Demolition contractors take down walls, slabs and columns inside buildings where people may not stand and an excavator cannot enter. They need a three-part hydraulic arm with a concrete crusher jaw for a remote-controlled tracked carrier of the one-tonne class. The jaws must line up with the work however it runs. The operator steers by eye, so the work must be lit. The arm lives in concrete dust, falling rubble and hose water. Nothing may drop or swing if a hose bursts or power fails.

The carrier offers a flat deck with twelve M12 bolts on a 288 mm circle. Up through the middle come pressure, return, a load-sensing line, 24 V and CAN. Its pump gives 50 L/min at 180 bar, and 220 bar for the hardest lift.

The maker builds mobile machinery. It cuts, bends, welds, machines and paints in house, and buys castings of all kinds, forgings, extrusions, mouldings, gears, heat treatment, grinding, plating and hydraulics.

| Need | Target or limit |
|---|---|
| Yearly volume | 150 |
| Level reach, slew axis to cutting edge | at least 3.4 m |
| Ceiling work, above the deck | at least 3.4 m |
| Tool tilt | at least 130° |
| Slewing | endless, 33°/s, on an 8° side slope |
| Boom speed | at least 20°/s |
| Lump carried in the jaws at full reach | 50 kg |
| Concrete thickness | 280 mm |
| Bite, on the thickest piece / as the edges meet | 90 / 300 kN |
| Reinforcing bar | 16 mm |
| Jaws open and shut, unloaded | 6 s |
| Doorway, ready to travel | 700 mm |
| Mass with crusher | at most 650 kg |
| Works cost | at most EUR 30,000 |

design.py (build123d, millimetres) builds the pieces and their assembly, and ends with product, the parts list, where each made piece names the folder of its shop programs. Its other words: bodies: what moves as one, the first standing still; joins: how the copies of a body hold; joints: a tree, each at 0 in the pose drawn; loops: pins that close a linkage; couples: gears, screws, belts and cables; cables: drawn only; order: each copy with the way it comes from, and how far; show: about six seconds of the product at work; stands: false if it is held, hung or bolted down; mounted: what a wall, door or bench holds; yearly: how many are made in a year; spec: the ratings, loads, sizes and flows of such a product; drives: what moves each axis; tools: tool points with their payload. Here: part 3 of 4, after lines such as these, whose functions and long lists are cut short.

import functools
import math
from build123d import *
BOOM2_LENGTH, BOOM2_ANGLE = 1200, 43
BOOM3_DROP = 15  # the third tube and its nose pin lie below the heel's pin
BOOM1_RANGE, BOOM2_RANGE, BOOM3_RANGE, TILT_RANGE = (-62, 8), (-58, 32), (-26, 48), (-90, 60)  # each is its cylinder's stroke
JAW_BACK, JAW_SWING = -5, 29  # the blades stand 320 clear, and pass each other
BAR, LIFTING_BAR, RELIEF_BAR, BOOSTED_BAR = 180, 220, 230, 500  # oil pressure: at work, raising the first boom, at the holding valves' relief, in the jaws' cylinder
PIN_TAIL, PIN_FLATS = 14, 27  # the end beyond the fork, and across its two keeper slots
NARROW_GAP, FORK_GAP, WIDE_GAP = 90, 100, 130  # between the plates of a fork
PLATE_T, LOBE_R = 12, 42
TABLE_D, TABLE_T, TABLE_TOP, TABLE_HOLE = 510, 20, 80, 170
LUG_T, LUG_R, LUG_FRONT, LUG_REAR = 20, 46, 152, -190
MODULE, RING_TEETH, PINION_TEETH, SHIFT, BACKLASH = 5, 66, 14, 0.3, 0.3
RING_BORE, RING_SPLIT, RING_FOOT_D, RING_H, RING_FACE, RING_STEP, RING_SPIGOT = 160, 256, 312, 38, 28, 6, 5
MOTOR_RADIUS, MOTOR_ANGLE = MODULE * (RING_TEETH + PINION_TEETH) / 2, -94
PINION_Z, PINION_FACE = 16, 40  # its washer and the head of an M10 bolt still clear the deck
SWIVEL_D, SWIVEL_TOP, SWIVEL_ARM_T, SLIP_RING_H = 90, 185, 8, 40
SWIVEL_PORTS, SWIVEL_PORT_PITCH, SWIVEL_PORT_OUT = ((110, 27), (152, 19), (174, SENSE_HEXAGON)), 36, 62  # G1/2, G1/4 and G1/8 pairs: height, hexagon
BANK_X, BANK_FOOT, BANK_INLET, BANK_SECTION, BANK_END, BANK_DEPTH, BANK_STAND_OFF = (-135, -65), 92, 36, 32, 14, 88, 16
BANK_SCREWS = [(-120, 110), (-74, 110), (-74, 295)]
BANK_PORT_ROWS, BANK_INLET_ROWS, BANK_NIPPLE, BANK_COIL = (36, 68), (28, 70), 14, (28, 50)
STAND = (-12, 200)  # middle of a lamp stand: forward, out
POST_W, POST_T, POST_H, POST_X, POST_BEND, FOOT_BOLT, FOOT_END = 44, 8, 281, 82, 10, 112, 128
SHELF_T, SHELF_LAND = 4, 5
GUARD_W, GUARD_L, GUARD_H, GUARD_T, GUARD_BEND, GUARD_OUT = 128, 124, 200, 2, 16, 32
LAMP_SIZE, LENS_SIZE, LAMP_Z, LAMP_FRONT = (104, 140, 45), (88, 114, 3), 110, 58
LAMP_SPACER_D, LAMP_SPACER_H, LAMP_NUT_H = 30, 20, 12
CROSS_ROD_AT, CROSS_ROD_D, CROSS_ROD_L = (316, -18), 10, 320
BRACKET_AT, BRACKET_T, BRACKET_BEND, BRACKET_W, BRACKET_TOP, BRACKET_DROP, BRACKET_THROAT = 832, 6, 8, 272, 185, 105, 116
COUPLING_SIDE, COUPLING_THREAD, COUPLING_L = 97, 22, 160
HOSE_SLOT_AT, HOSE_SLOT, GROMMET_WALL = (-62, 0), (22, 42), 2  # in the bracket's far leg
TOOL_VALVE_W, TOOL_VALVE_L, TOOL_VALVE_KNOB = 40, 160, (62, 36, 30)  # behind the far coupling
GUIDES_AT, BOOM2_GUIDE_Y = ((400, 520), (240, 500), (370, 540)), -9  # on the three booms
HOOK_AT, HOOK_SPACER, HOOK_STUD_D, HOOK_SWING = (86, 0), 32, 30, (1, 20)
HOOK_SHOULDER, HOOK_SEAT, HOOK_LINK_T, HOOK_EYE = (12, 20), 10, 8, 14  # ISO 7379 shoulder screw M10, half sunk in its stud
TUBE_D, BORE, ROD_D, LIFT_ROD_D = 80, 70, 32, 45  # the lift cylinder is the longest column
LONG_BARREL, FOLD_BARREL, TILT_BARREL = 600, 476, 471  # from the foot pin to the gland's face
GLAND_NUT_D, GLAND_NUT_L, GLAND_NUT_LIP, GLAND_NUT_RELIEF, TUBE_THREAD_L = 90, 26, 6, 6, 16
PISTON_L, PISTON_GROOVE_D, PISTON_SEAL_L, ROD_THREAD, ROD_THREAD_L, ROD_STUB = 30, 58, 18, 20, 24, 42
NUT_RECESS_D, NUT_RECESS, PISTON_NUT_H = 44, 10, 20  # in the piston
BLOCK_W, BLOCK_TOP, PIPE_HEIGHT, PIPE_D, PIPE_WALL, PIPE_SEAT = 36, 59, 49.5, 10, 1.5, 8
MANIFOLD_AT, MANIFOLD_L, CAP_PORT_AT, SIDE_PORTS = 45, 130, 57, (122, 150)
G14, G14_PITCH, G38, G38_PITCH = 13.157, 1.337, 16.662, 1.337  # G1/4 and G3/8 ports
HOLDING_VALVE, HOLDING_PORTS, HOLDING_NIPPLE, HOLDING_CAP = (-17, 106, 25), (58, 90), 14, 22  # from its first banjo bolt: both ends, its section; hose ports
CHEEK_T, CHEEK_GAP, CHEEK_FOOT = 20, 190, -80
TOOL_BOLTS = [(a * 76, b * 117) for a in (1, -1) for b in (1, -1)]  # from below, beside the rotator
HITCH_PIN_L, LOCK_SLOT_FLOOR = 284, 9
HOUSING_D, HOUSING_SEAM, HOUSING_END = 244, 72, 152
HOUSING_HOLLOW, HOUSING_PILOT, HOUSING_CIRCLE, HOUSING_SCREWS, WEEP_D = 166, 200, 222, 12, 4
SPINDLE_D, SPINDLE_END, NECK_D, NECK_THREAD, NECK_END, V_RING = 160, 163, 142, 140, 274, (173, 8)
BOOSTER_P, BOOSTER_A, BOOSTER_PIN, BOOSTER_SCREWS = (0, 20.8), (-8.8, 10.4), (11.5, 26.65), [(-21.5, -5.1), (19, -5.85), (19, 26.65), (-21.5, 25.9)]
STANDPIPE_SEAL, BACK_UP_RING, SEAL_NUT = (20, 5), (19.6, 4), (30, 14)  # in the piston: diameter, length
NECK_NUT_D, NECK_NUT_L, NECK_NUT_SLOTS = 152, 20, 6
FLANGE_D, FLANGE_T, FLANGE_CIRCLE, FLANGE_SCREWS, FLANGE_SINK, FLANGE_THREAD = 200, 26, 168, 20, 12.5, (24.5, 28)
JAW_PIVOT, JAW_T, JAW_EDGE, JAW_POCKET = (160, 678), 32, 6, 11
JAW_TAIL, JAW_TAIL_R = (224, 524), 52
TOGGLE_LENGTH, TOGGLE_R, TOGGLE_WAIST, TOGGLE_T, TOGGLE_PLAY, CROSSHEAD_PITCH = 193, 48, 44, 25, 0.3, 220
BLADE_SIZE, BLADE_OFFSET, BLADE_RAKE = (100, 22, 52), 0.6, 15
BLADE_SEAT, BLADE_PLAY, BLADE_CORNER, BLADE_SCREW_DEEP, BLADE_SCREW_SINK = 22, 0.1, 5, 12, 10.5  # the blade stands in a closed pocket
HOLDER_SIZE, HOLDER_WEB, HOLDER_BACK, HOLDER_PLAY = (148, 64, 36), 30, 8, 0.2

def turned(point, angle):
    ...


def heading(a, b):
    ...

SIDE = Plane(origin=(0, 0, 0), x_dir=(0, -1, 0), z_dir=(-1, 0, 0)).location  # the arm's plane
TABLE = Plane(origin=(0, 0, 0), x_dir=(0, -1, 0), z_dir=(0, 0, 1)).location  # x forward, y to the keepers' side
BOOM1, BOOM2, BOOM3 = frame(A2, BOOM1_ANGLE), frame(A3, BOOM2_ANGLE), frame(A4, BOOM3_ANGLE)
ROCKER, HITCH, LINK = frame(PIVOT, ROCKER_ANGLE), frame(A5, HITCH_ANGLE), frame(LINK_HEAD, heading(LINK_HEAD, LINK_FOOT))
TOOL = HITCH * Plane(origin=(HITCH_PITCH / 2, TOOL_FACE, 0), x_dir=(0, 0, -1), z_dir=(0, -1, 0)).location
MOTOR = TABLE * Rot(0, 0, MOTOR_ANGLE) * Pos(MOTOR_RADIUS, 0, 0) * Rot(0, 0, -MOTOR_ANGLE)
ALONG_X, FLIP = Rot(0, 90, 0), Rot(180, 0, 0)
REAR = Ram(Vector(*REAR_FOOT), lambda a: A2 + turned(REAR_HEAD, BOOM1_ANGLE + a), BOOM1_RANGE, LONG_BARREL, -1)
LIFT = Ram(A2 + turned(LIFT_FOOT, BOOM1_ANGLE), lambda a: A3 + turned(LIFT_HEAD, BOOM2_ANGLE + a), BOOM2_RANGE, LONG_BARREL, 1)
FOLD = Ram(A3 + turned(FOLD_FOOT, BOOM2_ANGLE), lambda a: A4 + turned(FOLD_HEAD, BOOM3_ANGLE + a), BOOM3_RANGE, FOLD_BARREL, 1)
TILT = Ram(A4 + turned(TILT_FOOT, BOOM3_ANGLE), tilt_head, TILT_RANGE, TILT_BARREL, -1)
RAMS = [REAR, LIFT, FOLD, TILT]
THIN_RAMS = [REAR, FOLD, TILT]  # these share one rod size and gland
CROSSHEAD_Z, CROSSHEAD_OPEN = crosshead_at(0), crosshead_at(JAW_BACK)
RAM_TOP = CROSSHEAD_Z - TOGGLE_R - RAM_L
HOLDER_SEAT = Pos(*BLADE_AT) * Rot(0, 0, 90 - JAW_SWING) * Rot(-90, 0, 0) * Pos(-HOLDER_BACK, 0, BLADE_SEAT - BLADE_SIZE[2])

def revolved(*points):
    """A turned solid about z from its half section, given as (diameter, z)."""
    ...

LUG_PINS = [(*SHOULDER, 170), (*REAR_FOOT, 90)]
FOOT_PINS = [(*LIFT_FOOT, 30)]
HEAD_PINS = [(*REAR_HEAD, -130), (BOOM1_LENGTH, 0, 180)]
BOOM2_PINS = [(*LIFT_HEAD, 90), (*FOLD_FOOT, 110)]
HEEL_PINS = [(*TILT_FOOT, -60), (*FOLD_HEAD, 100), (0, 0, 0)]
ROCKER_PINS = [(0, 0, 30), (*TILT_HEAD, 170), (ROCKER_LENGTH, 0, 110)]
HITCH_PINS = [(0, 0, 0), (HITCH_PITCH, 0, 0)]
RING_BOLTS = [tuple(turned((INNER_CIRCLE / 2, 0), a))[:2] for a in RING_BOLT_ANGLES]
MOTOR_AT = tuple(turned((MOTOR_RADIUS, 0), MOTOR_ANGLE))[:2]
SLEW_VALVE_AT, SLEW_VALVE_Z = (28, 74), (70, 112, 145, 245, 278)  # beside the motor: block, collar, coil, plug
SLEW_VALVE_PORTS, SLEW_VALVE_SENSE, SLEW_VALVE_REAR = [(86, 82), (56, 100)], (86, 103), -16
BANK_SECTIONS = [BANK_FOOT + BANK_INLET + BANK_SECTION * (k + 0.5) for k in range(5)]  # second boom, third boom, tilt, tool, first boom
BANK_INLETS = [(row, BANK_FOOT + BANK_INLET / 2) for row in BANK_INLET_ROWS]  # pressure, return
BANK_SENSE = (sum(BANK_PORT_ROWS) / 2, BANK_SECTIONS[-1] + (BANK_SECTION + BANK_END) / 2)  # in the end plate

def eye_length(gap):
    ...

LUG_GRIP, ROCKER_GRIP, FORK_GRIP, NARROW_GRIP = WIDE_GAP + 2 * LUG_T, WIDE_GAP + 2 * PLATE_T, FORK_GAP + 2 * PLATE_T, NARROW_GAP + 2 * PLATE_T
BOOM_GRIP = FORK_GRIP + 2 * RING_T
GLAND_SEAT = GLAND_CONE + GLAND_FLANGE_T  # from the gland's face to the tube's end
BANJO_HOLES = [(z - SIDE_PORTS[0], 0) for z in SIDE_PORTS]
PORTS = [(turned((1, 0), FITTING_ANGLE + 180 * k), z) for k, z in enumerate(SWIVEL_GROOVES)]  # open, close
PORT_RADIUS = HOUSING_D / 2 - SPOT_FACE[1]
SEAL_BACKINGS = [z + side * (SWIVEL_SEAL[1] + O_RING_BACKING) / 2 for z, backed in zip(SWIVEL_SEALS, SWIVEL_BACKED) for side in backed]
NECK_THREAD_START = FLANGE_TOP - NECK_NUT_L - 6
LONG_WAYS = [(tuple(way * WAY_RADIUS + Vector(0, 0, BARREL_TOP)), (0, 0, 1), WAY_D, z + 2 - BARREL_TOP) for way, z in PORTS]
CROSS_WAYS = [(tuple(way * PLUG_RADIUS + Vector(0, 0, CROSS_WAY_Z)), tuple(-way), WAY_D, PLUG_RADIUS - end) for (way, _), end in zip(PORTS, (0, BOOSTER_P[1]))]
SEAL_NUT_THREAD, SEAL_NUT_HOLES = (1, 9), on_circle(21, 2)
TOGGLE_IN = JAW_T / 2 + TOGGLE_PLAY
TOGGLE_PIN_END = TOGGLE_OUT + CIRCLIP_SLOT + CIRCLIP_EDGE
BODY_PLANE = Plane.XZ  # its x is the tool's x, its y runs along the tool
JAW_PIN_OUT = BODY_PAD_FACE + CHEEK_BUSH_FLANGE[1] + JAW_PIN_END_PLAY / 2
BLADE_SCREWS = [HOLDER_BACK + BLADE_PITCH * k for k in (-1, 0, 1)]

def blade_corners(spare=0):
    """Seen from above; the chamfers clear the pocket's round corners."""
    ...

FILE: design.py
BLADE_HOLES = [(x - HOLDER_BACK, 0, BLADE_SEAT - BLADE_SCREW_DEEP) for x in BLADE_SCREWS]


def make_blade():
    """Its edge is at y = 0, and passes the other jaw's blade; the top falls away from it."""
    with BuildPart() as blade:
        with BuildSketch():
            Polygon(*blade_corners(), align=None)
        extrude(amount=BLADE_SIZE[2])
        split(bisect_by=Plane(Pos(0, 0, BLADE_SIZE[2]) * Rot(-BLADE_RAKE, 0, 0)), keep=Keep.BOTTOM)
        with Locations(*[Pos(hole) * Rot(90, 0, 0) for hole in BLADE_HOLES]):
            Hole(5)  # M10
    return blade.part


# ================================================================ standard parts

HEXAGON = {8: 13, 10: 16, 12: 18, 16: 24, 20: 30, 22: 30}


@functools.cache
def make_cap_screw(d, length):
    head = {5: 8.5, 8: 13, 10: 16, 12: 18, 16: 24, 20: 30}[d]
    with BuildPart() as screw:
        add(revolved((0, -length), (d - 1.2, -length), (d, 0.6 - length), (d, 0), (head, 0), (head, 0.9 * d), (head - 0.2 * d, d), (0, d)))
        with BuildSketch(Plane.XY.offset(d)):
            RegularPolygon(0.4 * d, 6, major_radius=False)
        extrude(amount=-0.55 * d, mode=Mode.SUBTRACT)
    return screw.part


@functools.cache
def make_countersunk_screw(d, length):
    with BuildPart() as screw:
        add(revolved((0, -length), (d - 1.2, -length), (d, 0.6 - length), (d, -0.62 * d), (2.24 * d, 0), (0, 0)))
        with BuildSketch():
            RegularPolygon(0.31 * d, 6, major_radius=False)
        extrude(amount=-0.44 * d, mode=Mode.SUBTRACT)
    return screw.part


@functools.cache
def make_hex_bolt(d, length):
    with BuildPart() as bolt:
        with BuildSketch():
            RegularPolygon(HEXAGON[d] / 2, 6, major_radius=False)
        extrude(amount={10: 6.4, 12: 7.5, 16: 10}[d])
        add(revolved((0, -length), (d - 1.2, -length), (d, 0.6 - length), (d, 0), (0, 0)))
    return bolt.part


@functools.cache
def make_nut(d, height):
    with BuildPart() as nut:
        with BuildSketch():
            RegularPolygon(HEXAGON[d] / 2, 6, major_radius=False)
            Circle(d / 2, mode=Mode.SUBTRACT)
        extrude(amount=height)
    return nut.part


def make_shoulder_screw():
    """z = 0 is the end of its shoulder."""
    d, length = HOOK_SHOULDER
    with BuildPart() as screw:
        add(revolved((0, -16), (8.2, -16), (10, -15.1), (10, -3), (7.9, -3), (7.9, 0), (d - 0.7, 0), (d - 0.02, 0.4), (d - 0.02, length), (18, length), (18, length + 7.3), (16.6, length + 8), (0, length + 8)))
        with BuildSketch(Plane.XY.offset(length + 8)):
            RegularPolygon(3, 6, major_radius=False)
        extrude(amount=-4.9, mode=Mode.SUBTRACT)
    return screw.part


def make_plug():
    with BuildPart() as plug:
        add(revolved((0, -8), (6.6, -8), (8, -7.3), (8, 0), (12, 0), (12, 3.5), (11, 4), (0, 4)))
        with BuildSketch(Plane.XY.offset(4)):
            RegularPolygon(2, 6, major_radius=False)
        extrude(amount=-4, mode=Mode.SUBTRACT)
    return plug.part


# ================================================================ where the copies go

def at(place, x=0, y=0, z=0):
    return list((place * Pos(x, y, z)).position)


def way(place, x=0, y=0, z=0):
    return list((place * Pos(x, y, z)).position - place.position)


def each(piece, places):
    return [place * piece for place in places]


def copies(piece, *numbers):
    return [f"{piece}-{k}" for k in numbers]


def first(piece, count, skip=0):
    return copies(piece, *range(skip + 1, skip + count + 1))


def near(place, gap):
    return place * Pos(0, 0, gap / 2)


def far(place, gap, thickness=PLATE_T):
    return place * Pos(0, 0, -gap / 2 - thickness)


def sides(place, out):
    """The same place on both sides of the arm, with z outward."""
    return [place * Pos(0, 0, out), place * Pos(0, 0, -out) * FLIP]


def pin_at(place, pin):
    return place * Pos(*pin[:2]) * Rot(0, 0, pin[2])


# place, pin, its grip, the fork's gap, the fork's body, the bushed body
PIVOTS = {
    "shoulder": (pin_at(SIDE, LUG_PINS[0]), "Lug pin-1", LUG_GRIP, WIDE_GAP, "table", "boom 1"),
    "rear foot": (pin_at(SIDE, LUG_PINS[1]), "Lug pin-2", LUG_GRIP, WIDE_GAP, "table", "rear barrel"),
    "lift foot": (pin_at(BOOM1, FOOT_PINS[0]), "Fork pin-1", FORK_GRIP, FORK_GAP, "boom 1", "lift barrel"),
    "rear head": (pin_at(BOOM1, HEAD_PINS[0]), "Fork pin-2", FORK_GRIP, FORK_GAP, "boom 1", "rear rod"),
    "elbow": (pin_at(BOOM1, HEAD_PINS[1]), "Boom pin-1", BOOM_GRIP, FORK_GAP, "boom 1", "boom 2"),
    "lift head": (pin_at(BOOM2, BOOM2_PINS[0]), "Narrow pin-1", NARROW_GRIP, NARROW_GAP, "boom 2", "lift rod"),
    "fold foot": (pin_at(BOOM2, BOOM2_PINS[1]), "Narrow pin-2", NARROW_GRIP, NARROW_GAP, "boom 2", "fold barrel"),
    "tilt foot": (pin_at(BOOM3, HEEL_PINS[0]), "Fork pin-3", FORK_GRIP, FORK_GAP, "boom 3", "tilt barrel"),
    "fold head": (pin_at(BOOM3, HEEL_PINS[1]), "Fork pin-4", FORK_GRIP, FORK_GAP, "boom 3", "fold rod"),
    "heel": (pin_at(BOOM3, HEEL_PINS[2]), "Boom pin-2", BOOM_GRIP, FORK_GAP, "boom 3", "boom 2"),
    "rocker": (pin_at(ROCKER, ROCKER_PINS[0]), "Rocker pin-1", ROCKER_GRIP, WIDE_GAP, "rockers", "boom 3"),
    "tilt head": (pin_at(ROCKER, ROCKER_PINS[1]), "Rocker pin-2", ROCKER_GRIP, WIDE_GAP, "rockers", "tilt rod"),
    "link head": (pin_at(ROCKER, ROCKER_PINS[2]), "Rocker pin-3", ROCKER_GRIP, WIDE_GAP, "rockers", "link"),
    "nose": (pin_at(HITCH, HITCH_PINS[0]), "Hitch pin-1", HITCH_PIN_L - 2 * PIN_TAIL, WIDE_GAP, "hitch", "boom 3"),
    "link foot": (pin_at(HITCH, HITCH_PINS[1]), "Hitch pin-2", HITCH_PIN_L - 2 * PIN_TAIL, WIDE_GAP, "hitch", "link"),
}
PIVOT_NUMBER = {name: k + 1 for k, name in enumerate(PIVOTS)}
FAR_FACES = {pin: place * Pos(0, 0, -grip / 2) for place, pin, grip, *_ in PIVOTS.values()}
KEPT = [face for pin, face in FAR_FACES.items() if not pin.startswith("Hitch")]
BUSH_SEATS = [seat for place, _, _, gap, *_ in PIVOTS.values() for seat in sides(place, eye_length(gap) / 2)]


def pins(piece):
    return [face for pin, face in FAR_FACES.items() if pin.startswith(piece)]


def across_tool(side, point):
    """A place in the jaws' plane, on the right or the left, with z toward the front cheek."""
    x, z = tuple(point)[:2]
    return TOOL * Pos(side * x, 0, z) * Rot(-90, 0, 0)


def eye_at(ram, head):
    return ram.at(ram.length if head else 0) * Rot(0, 90 if head else -90, 0)


PINION = MOTOR * Rot(0, 0, MOTOR_ANGLE + 180 + 180 / PINION_TEETH)
STANDS = [TABLE * Pos(STAND[0], out * STAND[1], TABLE_TOP) * Rot(0, 0, 90 - 90 * out) for out in (-1, 1)]
LAMPS = [TABLE * Pos(STAND[0], out * (STAND[1] + GUARD_OUT), TABLE_TOP + POST_H + SHELF_T) for out in (-1, 1)]
BANK = TABLE * Pos(0, WIDE_GAP / 2 + LUG_T, 0)
TUBE3 = BOOM3 * Pos(0, -BOOM3_DROP)
BRACKET = BOOM2 * Pos(BRACKET_AT, 0)
COUPLINGS = [BRACKET * Pos(BRACKET_T, 0, side * COUPLING_SIDE) * ALONG_X for side in (1, -1)]
TOOL_VALVE = COUPLINGS[1] * Pos(0, 0, -BRACKET_T - 10) * Rot(0, 180, 0)
GUIDE_FACES = [BOOM1 * Pos(0, 0, -FORK_GAP / 2), BOOM2 * Pos(0, BOOM2_GUIDE_Y, -NARROW_GRIP / 2), TUBE3 * Pos(0, 0, -FORK_GAP / 2)]
GUIDES = [face * Pos(x, 0) * FLIP for face, places in zip(GUIDE_FACES, GUIDES_AT) for x in places]
HOOK_STUDS = sides(BOOM2 * Pos(*HOOK_AT), NARROW_GAP / 2)
HOOKS = [BOOM2 * Pos(*HOOK_AT, side * (NARROW_GAP / 2 + HOOK_SPACER + (HOOK_SHOULDER[1] - HOOK_SEAT) / 2)) * Rot(0, 0, swing - BOOM2_ANGLE) for side, swing in zip((1, -1), HOOK_SWING)]
HOLDING_VALVES = [ram.at(SIDE_PORTS[0], PIPE_HEIGHT, ram.hand * BLOCK_W / 2) * Plane(origin=(0, 0, 0), x_dir=(0, 0, 1), z_dir=(ram.hand, 0, 0)).location for ram in RAMS]
BANJO_SEATS = [valve * Pos(x, y, HOLDING_VALVE[2]) for valve in HOLDING_VALVES for x, y in BANJO_HOLES]
LOCK_FACE = CHEEK_GAP / 2 + CHEEK_T
TOOL_BOLT_SEATS = [TOOL * Pos(x, y) for x, y in TOOL_BOLTS]
JAW_PLANES = [TOOL * Rot(0, 0, turn) * BODY_PLANE.location for turn in (0, 180)]
HOLDERS = [plane * HOLDER_SEAT for plane in JAW_PLANES]
TOGGLE_ENDS = Vector(CROSSHEAD_PITCH / 2, CROSSHEAD_Z), Vector(*JAW_TAIL)
TOGGLES = [face for side in (1, -1) for face in sides(across_tool(side, (TOGGLE_ENDS[0] + TOGGLE_ENDS[1]) / 2) * Rot(0, 0, -side * heading(*TOGGLE_ENDS)), TOGGLE_IN)]
TOGGLE_PINS = [across_tool(side, end) for side in (1, -1) for end in TOGGLE_ENDS]
JAW_PINS = [across_tool(side, JAW_PIVOT) for side in (1, -1)]
PIN_TAILS = [place * Pos(0, 0, -out) for places, out in ((FAR_FACES.values(), PIN_TAIL), (TOGGLE_PINS, TOGGLE_PIN_END), (JAW_PINS, JAW_PIN_OUT)) for place in places]
PLUG_SEATS = [*[ram.at(MANIFOLD_AT, PIPE_HEIGHT) * FLIP for ram in RAMS], *[TOOL * Plane(origin=mouth, z_dir=-Vector(along)).location for mouth, along, *_ in LONG_WAYS + CROSS_WAYS]]
ELBOWS = [TOOL * Plane(origin=out * PORT_RADIUS + Vector(0, 0, z), x_dir=turned(out, turn), z_dir=out).location for (out, z), turn in zip(PORTS, (-90, 90))]
PISTON = TOOL * Pos(0, 0, RAM_TOP)

# ================================================================ the product

S355, S235, CRMO, AL7075 = "structural steel S355", "mild steel S235", "alloy steel 42CrMo4", "aluminium 7075-T6"
WEAR, C45, CASE, IRON = "wear steel 450 HB", "steel C45", "case-hardening steel 16MnCr5", "ductile iron"
BRONZE, POM = "phosphor bronze", "acetal (POM)"
STRONG_PLATE = WEAR
YELLOW, GREY, BARREL_GREY, BLACK, SLATE, JAW_GREY = "#e09a28 paint", "#97979e paint", "#77777c paint", "#232323 paint", "#36475a paint", "#a9a9ad paint"


def made(material, finish, *names, **more):
    return {name: {"folder": name.lower().replace(" ", "_"), "material": material, "finish": finish, **more} for name in names}


def bought(what, material, finish, grams, *threads):
    return {"bought": what, "material": material, "finish": finish, "grams": grams, **({"threads": list(threads)} if threads else {})}


def thread(male, d, pitch, start, end, x=0, y=0):
    return {"male": male, "d": d, "pitch": pitch, "from": [x, y, start], "to": [x, y, end]}


SLEWING_RING = "four-point ball slewing ring 160 x 337 x 60, outside gear m5 z66 with flanks and roots induction-hardened to 55 HRC, with centring spigot and lip seals"
# To spare its bearings, the slew motor is ordered with a brake that holds at least 500 N m and slips by 700, and with shock valves set at 120 bar;
# its proportional valve is open to tank in the centre, so that the brake alone holds at rest
SLEW_MOTOR = ("orbital hydraulic motor 315 cm3, 620 N m, with taper roller bearings for 22 kN of side load, 14-tooth splined shaft, spring-applied multi-disc brake 500 N m "
              "released through its shuttle valve, shock valves and a proportional valve with a checked G1/8 load-sensing port, 24 V 30 W, CAN driver in its plug")
SWIVEL = "three-way oil swivel, 250 bar, pressure and return each with a G1/2 and a G1/4 fitting, load sensing with two G1/8 fittings, with six-way slip ring 24 V 20 A"
LAMP = "LED work lamp 24 V 36 W, IP67, on its yoke"
SHUT_OFF = "in-line throttle and shut-off valve DN10, M22x1.5, 350 bar"
HOOK = "bolt-on swivel hook with safety latch, 500 kg"

PIECES = {
    **made(S355, GREY, "Table"),
    **made(S355, "#8d989c paint", "Near lug", "Far lug"),
    **made(CASE, "steel", "Pinion"),
    **made(S235, "zinc steel", "End washer", "Keeper"),
    **made(S235, "blackened steel", "Lamp spacer"),
    **made(S235, YELLOW, "Lamp post", "Lamp shelf", "Bracket"),

    **made(S355, YELLOW, "Lamp guard", "Hose guide", "Hook stud"),
    **made(S355, "#d8d8d8 paint", "Cross rod"),
    **made(S355, YELLOW, "Boom1 tube", "Boom2 tube", "Boom3 tube", "End plate", "Wide boss", "Boom2 boss"),
    **made(STRONG_PLATE, YELLOW, "Near foot plate", "Far foot plate", "Near head plate", "Far head plate"),
    **made(S355, YELLOW, "Near ring", "Far ring"),
    **made(STRONG_PLATE, YELLOW, "Near boom2 plate", "Far boom2 plate", "Near heel plate", "Far heel plate", "Near rocker", "Far rocker"),
    **made(S355, YELLOW, "Rocker boss", "Link bar"),
    "Link eye": {"folder": "wide_eye", "material": S355, "finish": YELLOW},
    **made(CRMO, "zinc steel", "Lug pin", "Fork pin", "Boom pin", "Narrow pin", "Rocker pin"),
    **made(S355, BARREL_GREY, "Wide eye", "Eye", "Narrow eye", "Cylinder base", "Port block", "Right manifold", "Left manifold", "Long pipe", "Fold pipe", "Tilt pipe"),
    **{name: made(S355, BARREL_GREY, name, threads=[thread(True, TUBE_D, 2, barrel - GLAND_SEAT, barrel - GLAND_SEAT - TUBE_THREAD_L)])[name]
       for name, barrel in (("Long tube", LONG_BARREL), ("Fold tube", FOLD_BARREL), ("Tilt tube", TILT_BARREL))},
    **made(CRMO, "#8a8a90 paint", "Gland nut", threads=[thread(False, TUBE_D, 2, GLAND_NUT_LIP - GLAND_NUT_L, -GLAND_NUT_RELIEF)]),
    **made(IRON, "#c4c4c8 paint", "Gland", "Lift gland"),
    **made(IRON, "cast iron", "Piston", "Ram gland"),
    **made(S355, "chrome", "Rear rod", "Lift rod", "Fold rod", "Tilt rod"),
    **made(CRMO, "steel", "Rear sleeve", "Lift sleeve", "Standpipe"),
    **made(S355, BLACK, "Cheek", "Hitch plate"),
    **made(S355, "#3d3d40 paint", "Hitch spacer", "Lock plate", "Lock rail", "Tool plate"),
    **made(CRMO, "blackened steel", "Hitch pin", "Jaw pin", "Jaw cap"),
    **made(AL7075, SLATE, "Upper housing", "Swivel housing"),
    **made(CRMO, SLATE, "Neck barrel", threads=[thread(True, NECK_THREAD, 2, NECK_END, NECK_THREAD_START + 4)]),
    **made(CRMO, SLATE, "Neck flange", threads=[thread(False, NECK_THREAD, 2, 0, FLANGE_T)]),
    **made(C45, "zinc steel", "Neck nut", threads=[thread(False, NECK_THREAD, 2, 0, NECK_NUT_L)]),
    **made(CRMO, "chrome", "Ram", threads=[thread(False, SEAL_NUT[0], 1.5, 0, SEAL_NUT[1] - 2.5)]),
    **made(BRONZE, "bronze", "Seal nut", threads=[thread(True, SEAL_NUT[0], 1.5, *SEAL_NUT_THREAD)]),
    **made(BRONZE, "bronze", "Back up ring"),
    **made(POM, "white plastic", "Thrust washer"),
    **made(CRMO, "blackened steel", "Toggle pin"),
    **made(CASE, "blackened steel", "Cheek bush"),
    **made(WEAR, "zinc steel", "Crosshead", "Toggle"),
    **made(CRMO, YELLOW, "Crusher body"),
    **made(WEAR, JAW_GREY, "Jaw"),
    **made(WEAR, "#d8d8d8 paint", "Holder"),
    **made(CRMO, "#8a6a48 steel", "Blade"),
    "Outer ring": bought(SLEWING_RING, "steel", "blackened steel", 12200),
    "Inner ring": bought(SLEWING_RING, "steel", "#26303c paint", 9000, *[thread(False, 12, 1.75, RING_H, RING_H - 30, x, y) for x, y in RING_BOLTS]),
    "Slew brake": bought(SLEW_MOTOR, "cast iron", "#1c1c1c paint", 2300),
    "Slew motor": bought(SLEW_MOTOR, "cast iron", "#1c1c1c paint", 6100),
    "Motor cover": bought(SLEW_MOTOR, "cast iron", "#626266 paint", 1400),
    "Motor shaft": bought(SLEW_MOTOR, "steel", "steel", 1100, thread(False, 10, 1.5, PINION_Z + 1, PINION_Z + 27)),
    "Slew valve": bought(SLEW_MOTOR, "steel", "#cfc88c zinc steel", 1300),
    "Slew valve coil": bought(SLEW_MOTOR, "steel", "black plastic", 700),
    "Slew valve plug": bought(SLEW_MOTOR, "PA6", "#e0603a plastic", 30),
    "Swivel stem": bought(SWIVEL, "steel", "steel", 4200),
    "Swivel body": bought(SWIVEL, "steel", "#26303c paint", 4300),
    "Valve bank": bought("five-section proportional valve bank, 50 L/min, 250 bar, load sensing with a pressure limiter at each port, the four cylinders' spools open to tank in the centre, "
                         "checked G1/8 load-sensing port, 24 V 8 A with CAN driver", "steel", "#3a3a3c paint", 10500),
    "Lamp": bought(LAMP, "aluminium", "#2a2a2e paint", 950, thread(False, 8, 1.25, 0, LAMP_NUT_H)),
    "Lamp lens": bought(LAMP, "PC", "#ffffc4 plastic", 40),
    "Coupling": bought("flat-face bulkhead coupling DN10, ISO 16028, 250 bar, both halves", "steel", "zinc steel", 1000, thread(True, COUPLING_THREAD, 1.5, 0, -28)),
    "Grommet": bought("oval rubber grommet for a slot 22 x 42 in 6 mm plate", "rubber NBR", "black rubber", 3),
    "Coupling nut": bought("bulkhead lock nut M22x1.5", "steel", "zinc steel", 25, thread(False, COUPLING_THREAD, 1.5, 0, 8)),
    "Tool valve": bought(SHUT_OFF, "steel", "zinc steel", 1450, thread(False, COUPLING_THREAD, 1.5, 0, 14)),
    "Tool valve knob": bought(SHUT_OFF, "PA6", "black plastic", 30),
    "Hook link": bought(HOOK, "steel", "zinc steel", 250),
    "Hook": bought(HOOK, "steel", "#55555a steel", 340),
    "Bush": bought("flanged composite bush 35 x 39 x 26, flange 47", "mild steel strip with sintered bronze and PTFE lining", "tin-plated steel", 53),
    "Shim": bought("shim ring DIN 988 35 x 45 x 1", "spring steel", "bright steel", 5),
    "Dirt seal": bought("pivot dirt seal for a 47 flange, 54 x 3.5", "rubber NBR", "black rubber", 2),
    "Nipple": bought("grease nipple M10x1, DIN 71412 A, straight", "zinc steel", "zinc steel", 6, thread(True, 10, 1, 0, -5.5)),
    "Rod seal": bought("hydraulic rod seal 32 x 42 x 7, polyurethane u-cup, 400 bar", "TPU", "blue", 4),
    "Wiper": bought("rod wiper 32 x 40 x 4/7, polyurethane", "TPU", "blue", 2),
    "Lift rod seal": bought("hydraulic rod seal 45 x 55 x 7, polyurethane u-cup, 400 bar", "TPU", "blue", 5),
    "Lift wiper": bought("rod wiper 45 x 53 x 4/7, polyurethane", "TPU", "blue", 2),
    "Piston seal": bought("double-acting compact piston seal 70 x 58 x 18 with guide bands, 400 bar", "rubber NBR", "black rubber", 30),
    "Gland O-ring": {"bought": "ORING 65x3"},
    "Gland back-up ring": bought("back-up ring 65.2 x 70 x 1.4, glass-filled PTFE, scarf-cut, ISO 3601-4", "PTFE", "white plastic", 2) | {"flexible": True},
    "Piston O-ring": {"bought": "ORING 20x3"},
    "Piston nut": bought("all-metal lock nut ISO 10513 M20x1.5, class 10", "steel", "zinc steel", 68, thread(False, ROD_THREAD, 1.5, 0, PISTON_NUT_H)),
    "Plug": bought("collar plug M8x1 with captive NBR seal, ISO 9974-4, 400 bar", "steel", "zinc steel", 6, thread(True, 8, 1, 0, -8)),
    "Holding valve": bought(f"dual counterbalance valve G1/4, 25 L/min, 350 bar, relieving at {RELIEF_BAR} bar, for two banjo bolts at 28, with captive NBR face seals", "steel", "zinc steel", 680),
    "Banjo bolt": bought("banjo bolt G1/4 x 36 with captive NBR seal, 350 bar", "steel", "zinc steel", 45, thread(True, G14, G14_PITCH, -HOLDING_VALVE[2], -HOLDING_VALVE[2] - 11)),
    "Roll bush": bought("wrapped composite bush 160 x 165 x 20, ISO 3547, 250 MPa", "mild steel strip with sintered bronze and PTFE lining", "tin-plated steel", 195),
    "V ring": bought("V-ring 160 L, 8 wide as fitted", "rubber NBR", "black rubber", 20),
    "Rotary seal": bought("rotary seal 160 x 171 x 4, 300 bar", "rubber NBR", "black rubber", 14),
    "Rotary back-up ring": bought("back-up ring 160 x 171 x 1.4, glass-filled PTFE, scarf-cut", "PTFE", "white plastic", 9) | {"flexible": True},
    "Elbow": bought("adjustable elbow G3/8 with O-ring and retaining ring, 315 bar", "steel", "zinc steel", 110, thread(True, G38, G38_PITCH, 0, -12)),
    "Booster": bought("hydraulic pressure booster 2.8 : 1 for an ISO 4401-03 face, 500 bar, 50 L/min through its pilot check valve, with NBR face seals", "steel", "zinc steel", 2100),
    "Ram seal": bought("double-acting compact piston seal 120 x 102 x 22 with guide bands, 500 bar", "rubber NBR", "black rubber", 82),
    "Ram rod seal": bought("hydraulic rod seal 60 x 70 x 7, polyurethane u-cup, 400 bar", "TPU", "blue", 7),
    "Ram wiper": bought("rod wiper 60 x 68 x 4/7, polyurethane", "TPU", "blue", 3),
    "Ram O-ring": {"bought": "ORING 115x3"},
    "Ram back-up ring": bought("back-up ring 115.2 x 120 x 1.4, glass-filled PTFE, scarf-cut, ISO 3601-4", "PTFE", "white plastic", 3) | {"flexible": True},
    "Standpipe seal": bought("double-acting compact rod seal 12 x 20 x 5, polyurethane, 500 bar", "TPU", "blue", 1),
    "Toggle bush": bought("hardened steel bush 70 x 80 x 25 with grease groove", "bearing steel", "ground steel", 222),
    "Jaw shim": bought("shim ring DIN 988 70 x 90 x 1", "spring steel", "bright steel", 20),
    "Circlip": bought("shaft circlip DIN 471 70 x 2.5, groove 67 x 2.65", "spring steel", "blackened spring steel", 22) | {"flexible": True},
    "Hook bolt": bought("shoulder screw 12 x 20, M10, ISO 7379, 12.9", "alloy steel 12.9", "blackened steel", 40, thread(True, 10, 1.5, -3, -16)),
    # Screws are of class 10.9, socket cap screws 12.9; they and the gland nuts are set with thread locker
    "Ring bolt": {"bought": "ISO4762 M12x45", "finish": "zinc steel"},
    **{name: {"bought": size} for name, size in {
        "Motor bolt": "ISO4762 M12x30", "Pinion bolt": "ISO4017 M10x25", "Foot bolt": "ISO4017 M10x25", "Lamp screw": "ISO4762 M8x35", "Bank screw": "ISO4762 M8x100",
        "Keeper screw": "ISO4762 M8x16", "Lock bolt": "ISO4017 M16x30", "Rail screw": "ISO4762 M8x25",
        "Tool bolt": "ISO4762 M16x40", "Tool washer": "ISO7089 M16", "Housing screw": "ISO4762 M10x100", "Booster screw": "ISO4762 M5x50", "Flange screw": "ISO4762 M12x35", "Ram screw": "ISO4762 M20x120",
        "Cap screw": "ISO10642 M10x25", "Blade screw": "ISO4762 M10x40"}.items()},
}


def bushes(*pivots):
    return [copy for pivot in pivots for copy in copies("Bush", 2 * PIVOT_NUMBER[pivot] - 1, 2 * PIVOT_NUMBER[pivot])]


def put(names, coming, travel, **more):
    return {"put": [names] if isinstance(names, str) else names, "from": coming, "travel": travel, **more}


def start(name):
    return {"put": [name]}


def group(name, steps, coming, travel):
    return [{"group": name, "steps": steps}, put("@" + name, coming, travel)]


NEAR, FAR, ABOVE, BELOW = way(SIDE, z=1), way(SIDE, z=-1), [0, 0, 1], [0, 0, -1]


def bushing(*pivots):
    """Steps that press in the bushes of these pivots, slip the dirt seals over their flanges, and lay the shims in them."""
    both = bushes(*pivots)
    return [put([name.replace("Bush", piece) for name in both[k::2]], side, 30) for piece in ("Bush", "Dirt seal", "Shim") for k, side in enumerate((NEAR, FAR))]


def pinning(*pivots):
    """Steps that drive in the pins of these pivots, and lock them."""
    steps = []
    for pivot in pivots:
        place, pin, grip, *_ = PIVOTS[pivot]
        number = PIVOT_NUMBER[pivot]
        steps += [put(pin, NEAR, grip + 30), put(f"Nipple-{number}", FAR, 20)]
        if not pin.startswith("Hitch"):
            steps += [{"put": [f"Keeper-{number}"], "path": [way(place, x=28), way(place, z=-30)]}, put(f"Keeper screw-{number}", FAR, 20)]
    return steps


def copies_in(steps):
    return [name for step in steps for name in (copies_in(step["steps"]) if "group" in step else step["put"]) if not name.startswith("@")]


BODIES, JOINS, CYLINDERS = {}, [], {}


def join(kind, piece, *others):
    JOINS.extend([other, piece, kind] for other in others)


def cylinder(name, ram, k, tube, pipe, block, foot_eye, head_eye):
    """Lists one cylinder's copies and joins, and gives the steps that build it."""
    rod, along, back, out = f"{name.title()} rod-1", way(ram.place, z=1), way(ram.place, z=-1), way(ram.place, y=1)
    base, port = f"Cylinder base-{k}", f"Port block-{k}"
    gland, seal, scraper = [f"Lift {piece}-1" if ram is LIFT else f"{piece.capitalize()}-{THIN_RAMS.index(ram) + 1}" for piece in ("gland", "rod seal", "wiper")]
    barrel = [start(tube), put(base, back, 20), put(foot_eye, back, 20), *group(f"{name} ports", [start(block), put(pipe, along, 20), put(port, along, 20)], out, 20), put(f"Plug-{k}", back, 12),
              *bushing(f"{name} foot"), put(f"Holding valve-{k}", FAR, 20), put(copies("Banjo bolt", 2 * k - 1, 2 * k), FAR, 45)]
    head = [start(gland), put(seal, back, 30), put(scraper, along, 15), put([f"Gland back-up ring-{k}"], back, 30), put([f"Gland O-ring-{k}"], back, 30)]
    stop = [put(f"{name.title()} sleeve-1", back, ram.sleeve + 60)] if ram.barrel == LONG_BARREL else []
    piston = [*stop, *group(f"{name} piston", [start(f"Piston-{k}"), put(f"Piston seal-{k}", back, 30), put(f"Piston O-ring-{k}", along, 20)], back, 50), put(f"Piston nut-{k}", back, 20)]
    shaft = [start(rod), put(head_eye, along, 20), *bushing(f"{name} head")]
    reach = ram.barrel - ram.tail + 20
    BODIES[f"{name} barrel"] = [*copies_in(barrel), *copies_in(head), f"Gland nut-{k}"]
    BODIES[f"{name} rod"] = copies_in(shaft + piston)
    join("weld", base, tube, foot_eye)
    join("weld", tube, block, port)
    join("solder", pipe, block, port)  # silver-brazed by torch once the blocks are welded on
    join("weld", rod, head_eye)
    join("press", rod, *copies_in(stop))
    join("press", gland, seal)  # this seal and the next are sprung into grooves and squeezed there
    join("press", f"Piston-{k}", f"Piston O-ring-{k}")
    join("press", foot_eye, *bushes(f"{name} foot"))
    join("press", head_eye, *bushes(f"{name} head"))
    CYLINDERS[name] = (ram, tube, rod)
    return [*barrel, *group(f"{name} rod", [*shaft, put(f"Gland nut-{k}", back, reach), *group(f"{name} gland", head, back, reach), *piston], along, reach)]


table_steps = [start("Table-1"), put(["Near lug-1", "Far lug-1"], ABOVE, 30)]
join("weld", "Table-1", "Near lug-1", "Far lug-1")
drive_steps = [{"put": ["Slew brake-1", "Slew motor-1", "Motor cover-1", "Motor shaft-1", "Slew valve-1", "Slew valve coil-1", "Slew valve plug-1"]}]
pinion_steps = [put("Pinion-1", BELOW, 50), put("End washer-1", BELOW, 20), put("Pinion bolt-1", BELOW, 30)]


def stand_steps(k):
    posts = copies("Lamp post", 2 * k - 1, 2 * k)
    join("weld", f"Lamp shelf-{k}", *posts, f"Lamp guard-{k}")
    return [start(f"Lamp shelf-{k}"), put(posts, BELOW, 20), put(f"Lamp guard-{k}", ABOVE, 20),
            put(f"Lamp spacer-{k}", way(TABLE, x=1), 100), put([f"Lamp-{k}", f"Lamp lens-{k}"], way(TABLE, x=1), 150), put(f"Lamp screw-{k}", BELOW, 45)]


boom1_steps = [start("Boom1 tube-1"), put("End plate-1", way(BOOM1, x=-1), 20), put("End plate-2", way(BOOM1, x=1), 20), put("Cross rod-1", NEAR, CROSS_ROD_L),
               put(["Near foot plate-1", "Near head plate-1"], NEAR, 20), put(["Far foot plate-1", "Far head plate-1"], FAR, 20), put("Wide boss-1", NEAR, 140),
               put("Near ring-1", NEAR, 20), put(["Far ring-1", *first("Hose guide", 2)], FAR, 20), *bushing("shoulder")]
join("weld", "Boom1 tube-1", *first("End plate", 2), "Cross rod-1", "Near foot plate-1", "Far foot plate-1", "Near head plate-1", "Far head plate-1", *first("Hose guide", 2))
join("weld", "Wide boss-1", "Near foot plate-1", "Far foot plate-1")
join("weld", "Near head plate-1", "Near ring-1")
join("weld", "Far head plate-1", "Far ring-1")
join("press", "Wide boss-1", *bushes("shoulder"))

boom2_steps = [start("Boom2 tube-1"), put(first("Boom2 boss", 2), NEAR, 110), put(["Near boom2 plate-1", "Hook stud-1"], NEAR, 20), put(["Far boom2 plate-1", "Hook stud-2"], FAR, 20),
               put(first("Hose guide", 2, 2), FAR, 20), put("Bracket-1", way(BOOM2, y=1), 170), *bushing("elbow", "heel"),
               put("Grommet-1", way(BOOM2, x=-1), 15), put(first("Coupling", 2), way(BOOM2, x=1), 40), put(first("Coupling nut", 2), way(BOOM2, x=-1), 30), put(["Tool valve-1", "Tool valve knob-1"], way(BOOM2, x=-1), 30)]
hook_steps = [step for k, side in ((1, NEAR), (2, FAR)) for step in (put([f"Hook link-{k}", f"Hook-{k}"], side, 30), put(f"Hook bolt-{k}", side, 45))]
join("weld", "Boom2 tube-1", *first("Boom2 boss", 2), "Near boom2 plate-1", "Far boom2 plate-1", *first("Hook stud", 2), "Bracket-1")
join("weld", "Far boom2 plate-1", *first("Hose guide", 2, 2))
join("snap", "Bracket-1", "Grommet-1")
join("press", "Tool valve-1", "Tool valve knob-1")
join("press", "Boom2 boss-1", *bushes("elbow"))
join("press", "Boom2 boss-2", *bushes("heel"))

boom3_steps = [start("Boom3 tube-1"), put("End plate-3", way(BOOM3, x=-1), 20), put(["Rocker boss-1", "Wide boss-2"], NEAR, 140), put("Near heel plate-1", NEAR, 20),
               put(["Far heel plate-1", *first("Hose guide", 2, 4)], FAR, 20), put("Near ring-2", NEAR, 20), put("Far ring-2", FAR, 20), *bushing("rocker", "nose")]
join("weld", "Boom3 tube-1", "End plate-3", "Rocker boss-1", "Wide boss-2", "Near heel plate-1", "Far heel plate-1", *first("Hose guide", 2, 4))
join("weld", "Near heel plate-1", "Near ring-2")
join("weld", "Far heel plate-1", "Far ring-2")
join("press", "Rocker boss-1", *bushes("rocker"))
join("press", "Wide boss-2", *bushes("nose"))

link_steps = [start("Link bar-1"), put("Link eye-1", way(LINK, x=-1), 20), put("Link eye-2", way(LINK, x=1), 20), *bushing("link head", "link foot")]
join("weld", "Link bar-1", *first("Link eye", 2))
join("press", "Link eye-1", *bushes("link head"))
join("press", "Link eye-2", *bushes("link foot"))

hitch_steps = [start("Hitch plate-1"), *group("near cheek", [start("Cheek-1"), put(copies("Hitch spacer", 1, 3), FAR, 20)], way(HITCH, y=1), 20),
               *group("far cheek", [start("Cheek-2"), put(copies("Hitch spacer", 2, 4), NEAR, 20)], way(HITCH, y=1), 20)]
lock_steps = [step for k, side in ((1, NEAR), (2, FAR)) for step in (
    {"put": [f"Lock plate-{k}"], "path": [way(HITCH, y=-10), [40 * v for v in side]]}, put(f"Lock bolt-{k}", side, 40), put(f"Lock rail-{k}", side, 20), put(copies("Rail screw", 2 * k - 1, 2 * k), side, 30))]
join("weld", "Hitch plate-1", *first("Cheek", 2))
join("weld", "Cheek-1", *copies("Hitch spacer", 1, 3))
join("weld", "Cheek-2", *copies("Hitch spacer", 2, 4))

INWARD, OUTWARD, FRONT, BACK = way(TOOL, z=-1), way(TOOL, z=1), way(TOOL, y=1), way(TOOL, y=-1)


def toggle_pin_steps(number):
    return [put(f"Toggle pin-{number}", BACK, 100), put(f"Nipple-{len(PIVOTS) + number}", BACK, 25)]


def jaw_steps(k):
    holder = HOLDERS[k - 1]
    join("weld", f"Jaw-{k}", f"Holder-{k}")
    join("press", f"Jaw-{k}", f"Toggle pin-{2 * k}", f"Jaw pin-{k}")
    return [start(f"Jaw-{k}"), put(f"Holder-{k}", way(holder, z=1), 20), *toggle_pin_steps(2 * k), put(f"Blade-{k}", way(holder, z=1), 30), put(first("Blade screw", 3, 3 * k - 3), way(holder, y=-1), 60)]


def toggle_steps(number, side):
    """A toggle takes its two bushes, and is slid onto its pins."""
    name, pair = f"Toggle-{number}", copies("Toggle bush", 2 * number - 1, 2 * number)
    join("press", name, *pair)
    BODIES[f"toggle {number}"] = [name, *pair]
    return group(f"toggle {number}", [start(name), put(pair, side, 35)], side, 40)


def circlips(*pins):
    return [put(copies("Circlip", *[2 * pin - 1 for pin in pins]), FRONT, 20), put(copies("Circlip", *[2 * pin for pin in pins]), BACK, 20)]


def jaw_pin_steps(k):
    return [put(copies("Jaw shim", 2 * k - 1, 2 * k), way(JAW_PLANES[k - 1], x=1), 300), put(f"Jaw pin-{k}", FRONT, 140), put(f"Nipple-{len(PIVOTS) + len(TOGGLE_PINS) + k}", BACK, 20),
            put(f"Jaw cap-{k}", BACK, 20), put(first("Cap screw", 3, 3 * k - 3), BACK, 30)]


jaws = [jaw_steps(1), jaw_steps(2)]
crosshead_steps = [start("Crosshead-1"), *toggle_pin_steps(1), *toggle_pin_steps(3)]
jaw_set = [*crosshead_steps, *[step for k in (1, 2) for step in (*toggle_steps(2 * k - 1, FRONT), *group(f"jaw {k}", jaws[k - 1], BACK, 100), *toggle_steps(2 * k, BACK))], *circlips(1, 2, 3, 4)]
ram_steps = [start("Ram-1"), put("Ram seal-1", INWARD, 40), put("Back up ring-1", INWARD, 30), put("Standpipe seal-1", INWARD, 30), put("Seal nut-1", INWARD, 20)]
swivel_steps = [start("Swivel housing-1"), put(first("Rotary back-up ring", len(SEAL_BACKINGS)), INWARD, 90), put(first("Rotary seal", 3), INWARD, 90),
                put("Roll bush-1", INWARD, 30), put("Roll bush-2", OUTWARD, 30)]
neck_steps = [start("Neck barrel-1"), *[put(f"Plug-{k}", way(seat, z=1), 15) for k, seat in enumerate(PLUG_SEATS[len(RAMS):], len(RAMS) + 1)], put("Standpipe-1", OUTWARD, 240),
              put("Thrust washer-2", OUTWARD, 230), *group("swivel", swivel_steps, OUTWARD, 230), put("V ring-1", OUTWARD, 130), put("Neck nut-1", OUTWARD, 60), *group("ram", ram_steps, OUTWARD, 220),
              *group("ram gland", [start("Ram gland-1"), put("Ram rod seal-1", INWARD, 40), put("Ram wiper-1", OUTWARD, 15), put("Ram back-up ring-1", INWARD, 20),
                                   put("Ram O-ring-1", INWARD, 20)], OUTWARD, 80)]
cover_steps = [put("Thrust washer-1", INWARD, 50), put("Upper housing-1", INWARD, 90), put("Tool plate-1", INWARD, 30), put(first("Housing screw", HOUSING_SCREWS), INWARD, 120)]
crusher_steps = [start("Crusher body-1"), *group("jaws", jaw_set, way(TOOL, x=1), 700), put(copies("Cheek bush", 1, 3), FRONT, 50), put(copies("Cheek bush", 2, 4), BACK, 50),
                 *jaw_pin_steps(1), *jaw_pin_steps(2), put("Neck flange-1", INWARD, 20), put(first("Flange screw", FLANGE_SCREWS), INWARD, 50), *group("neck", neck_steps, INWARD, 90),
                 put("Ram screw-1", OUTWARD, 140), put("Booster-1", INWARD, 20), put(first("Booster screw", len(BOOSTER_SCREWS)), INWARD, 60), *cover_steps]
tool_steps = [*[put(first(piece, len(TOOL_BOLTS)), OUTWARD, 50) for piece in ("Tool washer", "Tool bolt")], *[put(f"Elbow-{k + 1}", way(place, z=1), 20) for k, place in enumerate(ELBOWS)]]
join("press", "Crusher body-1", *first("Cheek bush", 4))
join("press", "Crosshead-1", *copies("Toggle pin", 1, 3))
join("press", "Neck barrel-1", "Standpipe-1", "V ring-1")  # the V-ring grips by its own stretch
for number in range(1, len(TOGGLE_PINS) + 1):
    join("snap", f"Toggle pin-{number}", *copies("Circlip", 2 * number - 1, 2 * number))
join("press", "Swivel housing-1", *first("Roll bush", 2))  # sold over size, and drawn as pressed in
join("press", "Ram gland-1", "Ram rod seal-1")  # this seal and the next are squeezed in their grooves
join("press", "Ram-1", "Standpipe seal-1")

table_fittings = [put(["Swivel stem-1", "Swivel body-1"], ABOVE, 400), put(first("Ring bolt", len(RING_BOLTS)), ABOVE, 50), *group("slew drive", drive_steps, ABOVE, 100),
                  put(first("Motor bolt", 4), ABOVE, 40), *pinion_steps, put("Valve bank-1", FAR, 30), put(first("Bank screw", len(BANK_SCREWS)), FAR, 110)]
lamp_steps = [*group("near stand", stand_steps(1), NEAR, 200), *group("far stand", stand_steps(2), FAR, 200), put(first("Foot bolt", 4), ABOVE, 30)]

ORDER = [
    {"put": ["Outer ring-1", "Inner ring-1"]}, *group("table", table_steps, ABOVE, 30), *table_fittings,
    *group("boom 1", boom1_steps, way(BOOM1, x=1), 200), *pinning("shoulder"),
    *group("rear cylinder", cylinder("rear", REAR, 1, "Long tube-1", "Long pipe-1", "Left manifold-1", "Wide eye-1", "Eye-2"), way(REAR.place, y=-1), 150), *pinning("rear foot", "rear head"),
    *group("boom 2", boom2_steps, way(BOOM2, x=1), 150), *pinning("elbow"), *hook_steps,
    *group("lift cylinder", cylinder("lift", LIFT, 2, "Long tube-2", "Long pipe-2", "Right manifold-1", "Eye-1", "Narrow eye-1"), way(LIFT.place, y=-1), 300), *pinning("lift foot", "lift head"),
    *group("boom 3", boom3_steps, way(BOOM2, x=1), 200), *pinning("heel"),
    *group("fold cylinder", cylinder("fold", FOLD, 3, "Fold tube-1", "Fold pipe-1", "Right manifold-2", "Narrow eye-2", "Eye-4"), way(FOLD.place, y=-1), 150), *pinning("fold foot", "fold head"),
    put("Near rocker-1", NEAR, 20), put("Far rocker-1", FAR, 20), *pinning("rocker"),
    *group("tilt cylinder", cylinder("tilt", TILT, 4, "Tilt tube-1", "Tilt pipe-1", "Left manifold-2", "Eye-3", "Wide eye-2"), way(TILT.place, y=-1), 150), *pinning("tilt foot", "tilt head"),
    *group("link", link_steps, way(LINK, y=1), 150), *pinning("link head"),
    *group("hitch", hitch_steps, OUTWARD, 250), *pinning("nose", "link foot"), *lock_steps,
    *group("crusher", crusher_steps, OUTWARD, 50), *tool_steps, *lamp_steps,
]

turning = ["Motor shaft-1", "Pinion-1", "End washer-1", "Pinion bolt-1"]
BODIES = {
    "carrier": ["Outer ring-1", "Swivel stem-1"],
    "table": ["Inner ring-1", *[name for name in copies_in(table_steps + table_fittings + lamp_steps) if name not in [*turning, "Swivel stem-1"]]],
    "pinion": turning,
    "boom 1": copies_in(boom1_steps), "boom 2": [*copies_in(boom2_steps), *first("Hook bolt", 2)], "boom 3": copies_in(boom3_steps),
    "near hook": ["Hook link-1", "Hook-1"], "far hook": ["Hook link-2", "Hook-2"],
    "rockers": ["Near rocker-1", "Far rocker-1"], "link": copies_in(link_steps),
    "hitch": [*copies_in(hitch_steps + lock_steps + swivel_steps + cover_steps + tool_steps), "Thrust washer-2"],
    "ram": [*copies_in(ram_steps + crosshead_steps + circlips(1, 3)), "Ram screw-1"],
    "right jaw": copies_in(jaws[0] + jaw_pin_steps(1) + circlips(2)), "left jaw": copies_in(jaws[1] + jaw_pin_steps(2) + circlips(4)),
    **BODIES,
}
for pivot, (*_, fork, _) in PIVOTS.items():
    BODIES[fork] += copies_in(pinning(pivot))
BODIES["crusher"] = [name for name in copies_in(crusher_steps) if not any(name in body for body in BODIES.values())]


def hinge(name, on, moves, place, limits=None, **more):
    return {"name": name, "type": "hinge", "on": on, "moves": moves, "at": at(place), "axis": way(place, z=1), **({"range": list(limits)} if limits else {}), **more}


def pivot_hinge(name, pivot, on, moves, limits=None):
    return hinge(name, on, moves, PIVOTS[pivot][0], limits)


def pivot_loop(pivot):
    place, *_, fork, bushed = PIVOTS[pivot]
    return {"between": [bushed, fork], "at": at(place), "axis": NEAR}


JOINTS = [
    hinge("slew", "carrier", "table", TABLE), hinge("pinion", "table", "pinion", MOTOR),
    pivot_hinge("boom 1", "shoulder", "table", "boom 1", BOOM1_RANGE), pivot_hinge("boom 2", "elbow", "boom 1", "boom 2", BOOM2_RANGE),
    pivot_hinge("boom 3", "heel", "boom 2", "boom 3", BOOM3_RANGE), pivot_hinge("tilt", "nose", "boom 3", "hitch", TILT_RANGE),
    hinge("roll", "hitch", "crusher", TOOL * Pos(0, 0, HOUSING_SEAM), holds_by=["Rotary seal-2", "Neck barrel-1"]),  # the drag of all three seals holds it
    hinge("right jaw", "crusher", "right jaw", JAW_PLANES[0] * Pos(*JAW_PIVOT), (JAW_BACK, JAW_SWING)), hinge("left jaw", "crusher", "left jaw", JAW_PLANES[1] * Pos(*JAW_PIVOT)),
    {"name": "ram", "type": "slide", "on": "crusher", "moves": "ram", "at": at(TOOL, z=RAM_TOP), "axis": OUTWARD},
    *[hinge(f"toggle {k + 1}", "ram", f"toggle {k + 1}", TOGGLE_PINS[k // 2 * 2]) for k in range(len(TOGGLES))],
    *[hinge(f"{side} hook", "boom 2", f"{side} hook", place, slack=True) for side, place in zip(("near", "far"), HOOKS)],
    pivot_hinge("rockers", "rocker", "boom 3", "rockers"), pivot_hinge("link", "link head", "rockers", "link"),
    *[pivot_hinge(f"{name} barrel", f"{name} foot", PIVOTS[f"{name} foot"][4], f"{name} barrel") for name in CYLINDERS],
    *[{"name": f"{name} rod", "type": "slide", "on": f"{name} barrel", "moves": f"{name} rod", "at": at(ram.at(ram.barrel)), "axis": way(ram.place, z=1)} for name, (ram, *_) in CYLINDERS.items()],
]
LOOPS = [*[pivot_loop(f"{name} head") for name in CYLINDERS], pivot_loop("link foot"),
         *[{"between": [f"toggle {k + 1}", ("right jaw", "left jaw")[k // 2]], "at": at(TOGGLE_PINS[k // 2 * 2 + 1]), "axis": FRONT} for k in range(len(TOGGLES))]]

# ================================================================ hoses and cables

HOSE_D, LEAD_D, LANE = 14, 7, 14.5
TOOL_HOSE_D, TOOL_LANE, TOOL_BEND = 17, 19, 70  # the tool's hoses are two-wire DN10, SAE 100R16
MAIN_PIPE_D, SLEW_PIPE_D, SENSE_PIPE_D, PIPE_TURN = 15, 10, 6, -165  # steel pipes, which turn behind the lugs
LAYERS = (9, 24, 41)  # in the guides, from the boom's face: two layers for the cylinders, and the tool's hoses outside them
CROSSING = (-110, -126, -143)  # the layers pass the joints this far out on the keepers' side


def via(body, place, point, direction=(1, 0, 0)):
    return [body, at(place, *point), way(place, *Vector(*direction).normalized())]


def cable(d, *points):
    return {"d": d, "finish": "black rubber", "through": list(points)}


def bank_port(section, layer):
    return via("table", BANK, (BANK_X[1] + BANK_NIPPLE, BANK_PORT_ROWS[layer], BANK_SECTIONS[section]))


def cylinder_port(name, layer, out=0):
    return via(f"{name} barrel", HOLDING_VALVES[list(CYLINDERS).index(name)], (HOLDING_PORTS[layer], 0, HOLDING_VALVE[2] + HOLDING_NIPPLE + out), (0, 0, -1))


def supply(d, level, side, mouth):
    """A steel pipe from the rear of the swivel, round the back of a lug, and forward into a valve."""
    (_, y, z), y0, z0 = mouth, side * SWIVEL_PORT_PITCH / 2, SWIVEL_PORTS[level][0]
    stations = [((-SWIVEL_PORT_OUT, y0, z0), (-1, 0, 0)), ((PIPE_TURN, y0, z0), (-1, 0, 0)), ((PIPE_TURN - abs(y - y0) / 2, (y + y0) / 2, (z + z0) / 2), (0, y - y0, z - z0)),
                ((PIPE_TURN, y, z), (1, 0, 0)), (mouth, (1, 0, 0))]
    return cable(d, *[via("table", TABLE, *station) for station in stations]) | {"finish": "zinc steel"}


def bank_mouth(row, z):
    return BANK_X[0] - BANK_NIPPLE, WIDE_GAP / 2 + LUG_T + row, z


def slew_mouth(y, z):
    return MOTOR_AT[0] + SLEW_VALVE_REAR - BANK_NIPPLE, MOTOR_AT[1] + y, TABLE_TOP + z


def guided(boom, guide, y, layer):
    return via(f"boom {boom}", GUIDE_FACES[boom - 1], (GUIDES_AT[boom - 1][guide], y, -LAYERS[layer]))


def past_shoulder(section, layer):
    """From the valve bank forward, and up beside the first boom's pin."""
    radius = 45 + BANK_SECTION * (3 - section)
    bend = SIDE * Pos(62, BANK_SECTIONS[section] + radius)
    return [bank_port(section, layer), via("table", bend, (0, -radius, CROSSING[layer] - 4)), via("table", bend * Rot(0, 0, 70), (0, -radius, CROSSING[layer] - 4))]


def past_elbow(y, layer):
    return [via("boom 1", BOOM1, (CROSS_ROD_AT[0] - 16, y + LANE, CROSSING[layer] + 32)), guided(1, 0, y, layer), guided(1, 1, y, layer),
            via("boom 1", BOOM1, (630, y, CROSSING[layer] + 32)), via("boom 2", BOOM2 * Rot(0, 0, 30), (0, y, CROSSING[layer])),
            via("boom 2", BOOM2, (110, y + 20, CROSSING[layer] + 2), (1, -0.15, 0)), guided(2, 0, y, layer)]


def to_boom2(section, layer):
    return [*past_shoulder(section, layer), *past_elbow(LANE * (section - 2), layer)]


def to_bracket(line):
    y, side = TOOL_LANE * (0.5 - line), CROSSING[line + 1] - 4 * line
    bend = SIDE * Pos(20 + TOOL_LANE * line, BANK_SECTIONS[3] + TOOL_BEND)
    return [bank_port(3, line), *[via("table", bend * Rot(0, 0, turn), (0, -TOOL_BEND, side)) for turn in (0, 90)], *past_elbow(y, 2), guided(2, 1, y, 2)]


def tilt_hose(layer):
    y = (2 * layer - 1) * (HOSE_SLOT[1] - HOSE_SLOT[0]) / 2
    past_plate = [] if layer else [via("boom 2", GUIDE_FACES[1], (610, -11, -11))]  # the inner hose stands off the plate's edge
    return cable(HOSE_D, *to_boom2(2, layer), guided(2, 1, 0, layer), *past_plate, *[via("boom 2", BOOM2, (x, y, HOSE_SLOT_AT[0])) for x in (720 - 60 * layer, BRACKET_AT + BRACKET_T + COUPLING_L)],
                 via("boom 3", BOOM3 * Rot(0, 0, 50), (0, -y, -100)), via("boom 3", BOOM3, (112 + 30 * layer, 66 + 4 * layer, -110), (1, 0.4, 0)), cylinder_port("tilt", layer))


def to_rotator(layer):
    y, side = TOOL_LANE * (0.5 - layer), CROSSING[2] + TOOL_LANE * layer
    return [via("boom 3", BOOM3 * Rot(0, 0, 30), (0, 0, side)), via("boom 3", TUBE3, (210, y + 30, side + 24), (1, -0.15, 0.2)), guided(3, 0, y, 0), guided(3, 1, y, 0),
            via("boom 3", TUBE3, (680, y, side - 8), (1, 0, -0.3)), via("hitch", HITCH, (0, 0, side - 34), (0.4, -1, 0))]


def from_slip_ring(r, z, side):
    """Out through the window of a lug."""
    return [via("table", SIDE, (r, SWIVEL_TOP + 8, side * math.sqrt(30**2 - r**2)), (0, 0, side)), via("table", SIDE, (r + 6, z, side * (WIDE_GAP / 2 + LUG_T - 4)), (0, 0, side))]


def into_lamp(k):
    return [via("table", LAMPS[k], (-24, 0, 52), (1, 0.5 * (2 * k - 1), 0)), via("table", LAMPS[k], (LAMP_FRONT - LAMP_SIZE[2], 7 * (2 * k - 1), 52))]


ELBOW_MOUTHS = [via("hitch", elbow, (26, 0, 17), (-1, 0, 0)) for elbow in ELBOWS]

HOSES = [
    # pressure and return, to the valve bank and to the slew valve
    *[supply(MAIN_PIPE_D, 0, side, bank_mouth(*port)) for side, port in zip((1, -1), BANK_INLETS)],
    *[supply(SLEW_PIPE_D, 1, side, slew_mouth(*port)) for side, port in zip((-1, 1), SLEW_VALVE_PORTS)],
    # load sensing, from both valves back to the pump
    supply(SENSE_PIPE_D, 2, 1, bank_mouth(*BANK_SENSE)), supply(SENSE_PIPE_D, 2, -1, slew_mouth(*SLEW_VALVE_SENSE)),
    # the four cylinders
    *[cable(HOSE_D, bank_port(4, k), via("table", SIDE, (4, 330, CROSSING[k] - 12 - 14 * k), (-0.1, 1, 0)), cylinder_port("rear", k, 8), cylinder_port("rear", k)) for k in (0, 1)],
    *[cable(HOSE_D, *past_shoulder(0, k), cylinder_port("lift", k)) for k in (0, 1)],
    *[cable(HOSE_D, *to_boom2(1, k), via("boom 2", BOOM2, (570 + 24 * k, -78, CROSSING[k] - 2), (1, -0.2, 0)), cylinder_port("fold", k)) for k in (0, 1)],
    tilt_hose(0), tilt_hose(1),
    # the tool: as far as the couplings, and on from there; the near line crosses over the second boom
    cable(TOOL_HOSE_D, *to_bracket(0), via("boom 2", BOOM2, (600, 42, -70), (1, 0.6, 0.7)), via("boom 2", BOOM2, (660, 64, 0), (0.7, 0, 1)),
          via("boom 2", BOOM2, (720, 42, 66), (1, -0.6, 0.7)), via("boom 2", COUPLINGS[0], (0, 0, -28), (0, 0, 1))),
    cable(TOOL_HOSE_D, *to_bracket(1), via("boom 2", TOOL_VALVE, (0, 0, TOOL_VALVE_L), (0, 0, -1))),
    cable(TOOL_HOSE_D, via("boom 2", COUPLINGS[0], (0, 0, COUPLING_L), (0, 0, 1)), via("boom 2", BOOM2, (1070, 38, 64), (0.5, 0.7, -0.7)), via("boom 2", BOOM2, (1090, 62, -40), (0.2, -0.1, -1)),
          *to_rotator(0), via("hitch", TOOL, (200, 10, 50), (0, 0.7, 0.7)), ELBOW_MOUTHS[0]),
    cable(TOOL_HOSE_D, via("boom 2", COUPLINGS[1], (0, 0, COUPLING_L), (0, 0, 1)), *to_rotator(1), via("hitch", TOOL, (150, -110, 40), (-0.3, -0.5, 1)), via("hitch", TOOL, (60, -168, 110), (-1, -0.1, 0.3)), ELBOW_MOUTHS[1]),
]
LEADS = [
    cable(LEAD_D, *from_slip_ring(8, 184, -1), via("table", SIDE, (0, 150, -102), (-0.4, -1, 0)), via("table", BANK, (BANK_X[1], 20, BANK_INLETS[0][1]), (-1, 0, 0))),
    cable(LEAD_D, *from_slip_ring(26, 186, -1), via("table", SIDE, (30, 214, -98), (0, 1, -0.1)), via("table", SIDE, (-40, 380, -100), (-0.8, 1, -0.1)), via("table", SIDE, (-88, 416, -166), (0, 0, -1)), *into_lamp(1)),
    cable(LEAD_D, *from_slip_ring(8, 186, 1), via("table", SIDE, (8, 216, 96), (-0.3, 1, 0)), via("table", SIDE, (-50, 380, 100), (-0.7, 1, 0.1)), via("table", SIDE, (-88, 416, 166), (0, 0, 1)), *into_lamp(0)),
    cable(LEAD_D, *from_slip_ring(26, 184, 1), via("table", SIDE, (48, 214, 96), (0.3, 1, 0.1)), via("table", SIDE, (60, 308, 122), (0, 1, 0.1)), via("table", MOTOR, (SLEW_VALVE_AT[0] + 14, SLEW_VALVE_AT[1], 342), (-1, 0, 0))),
]
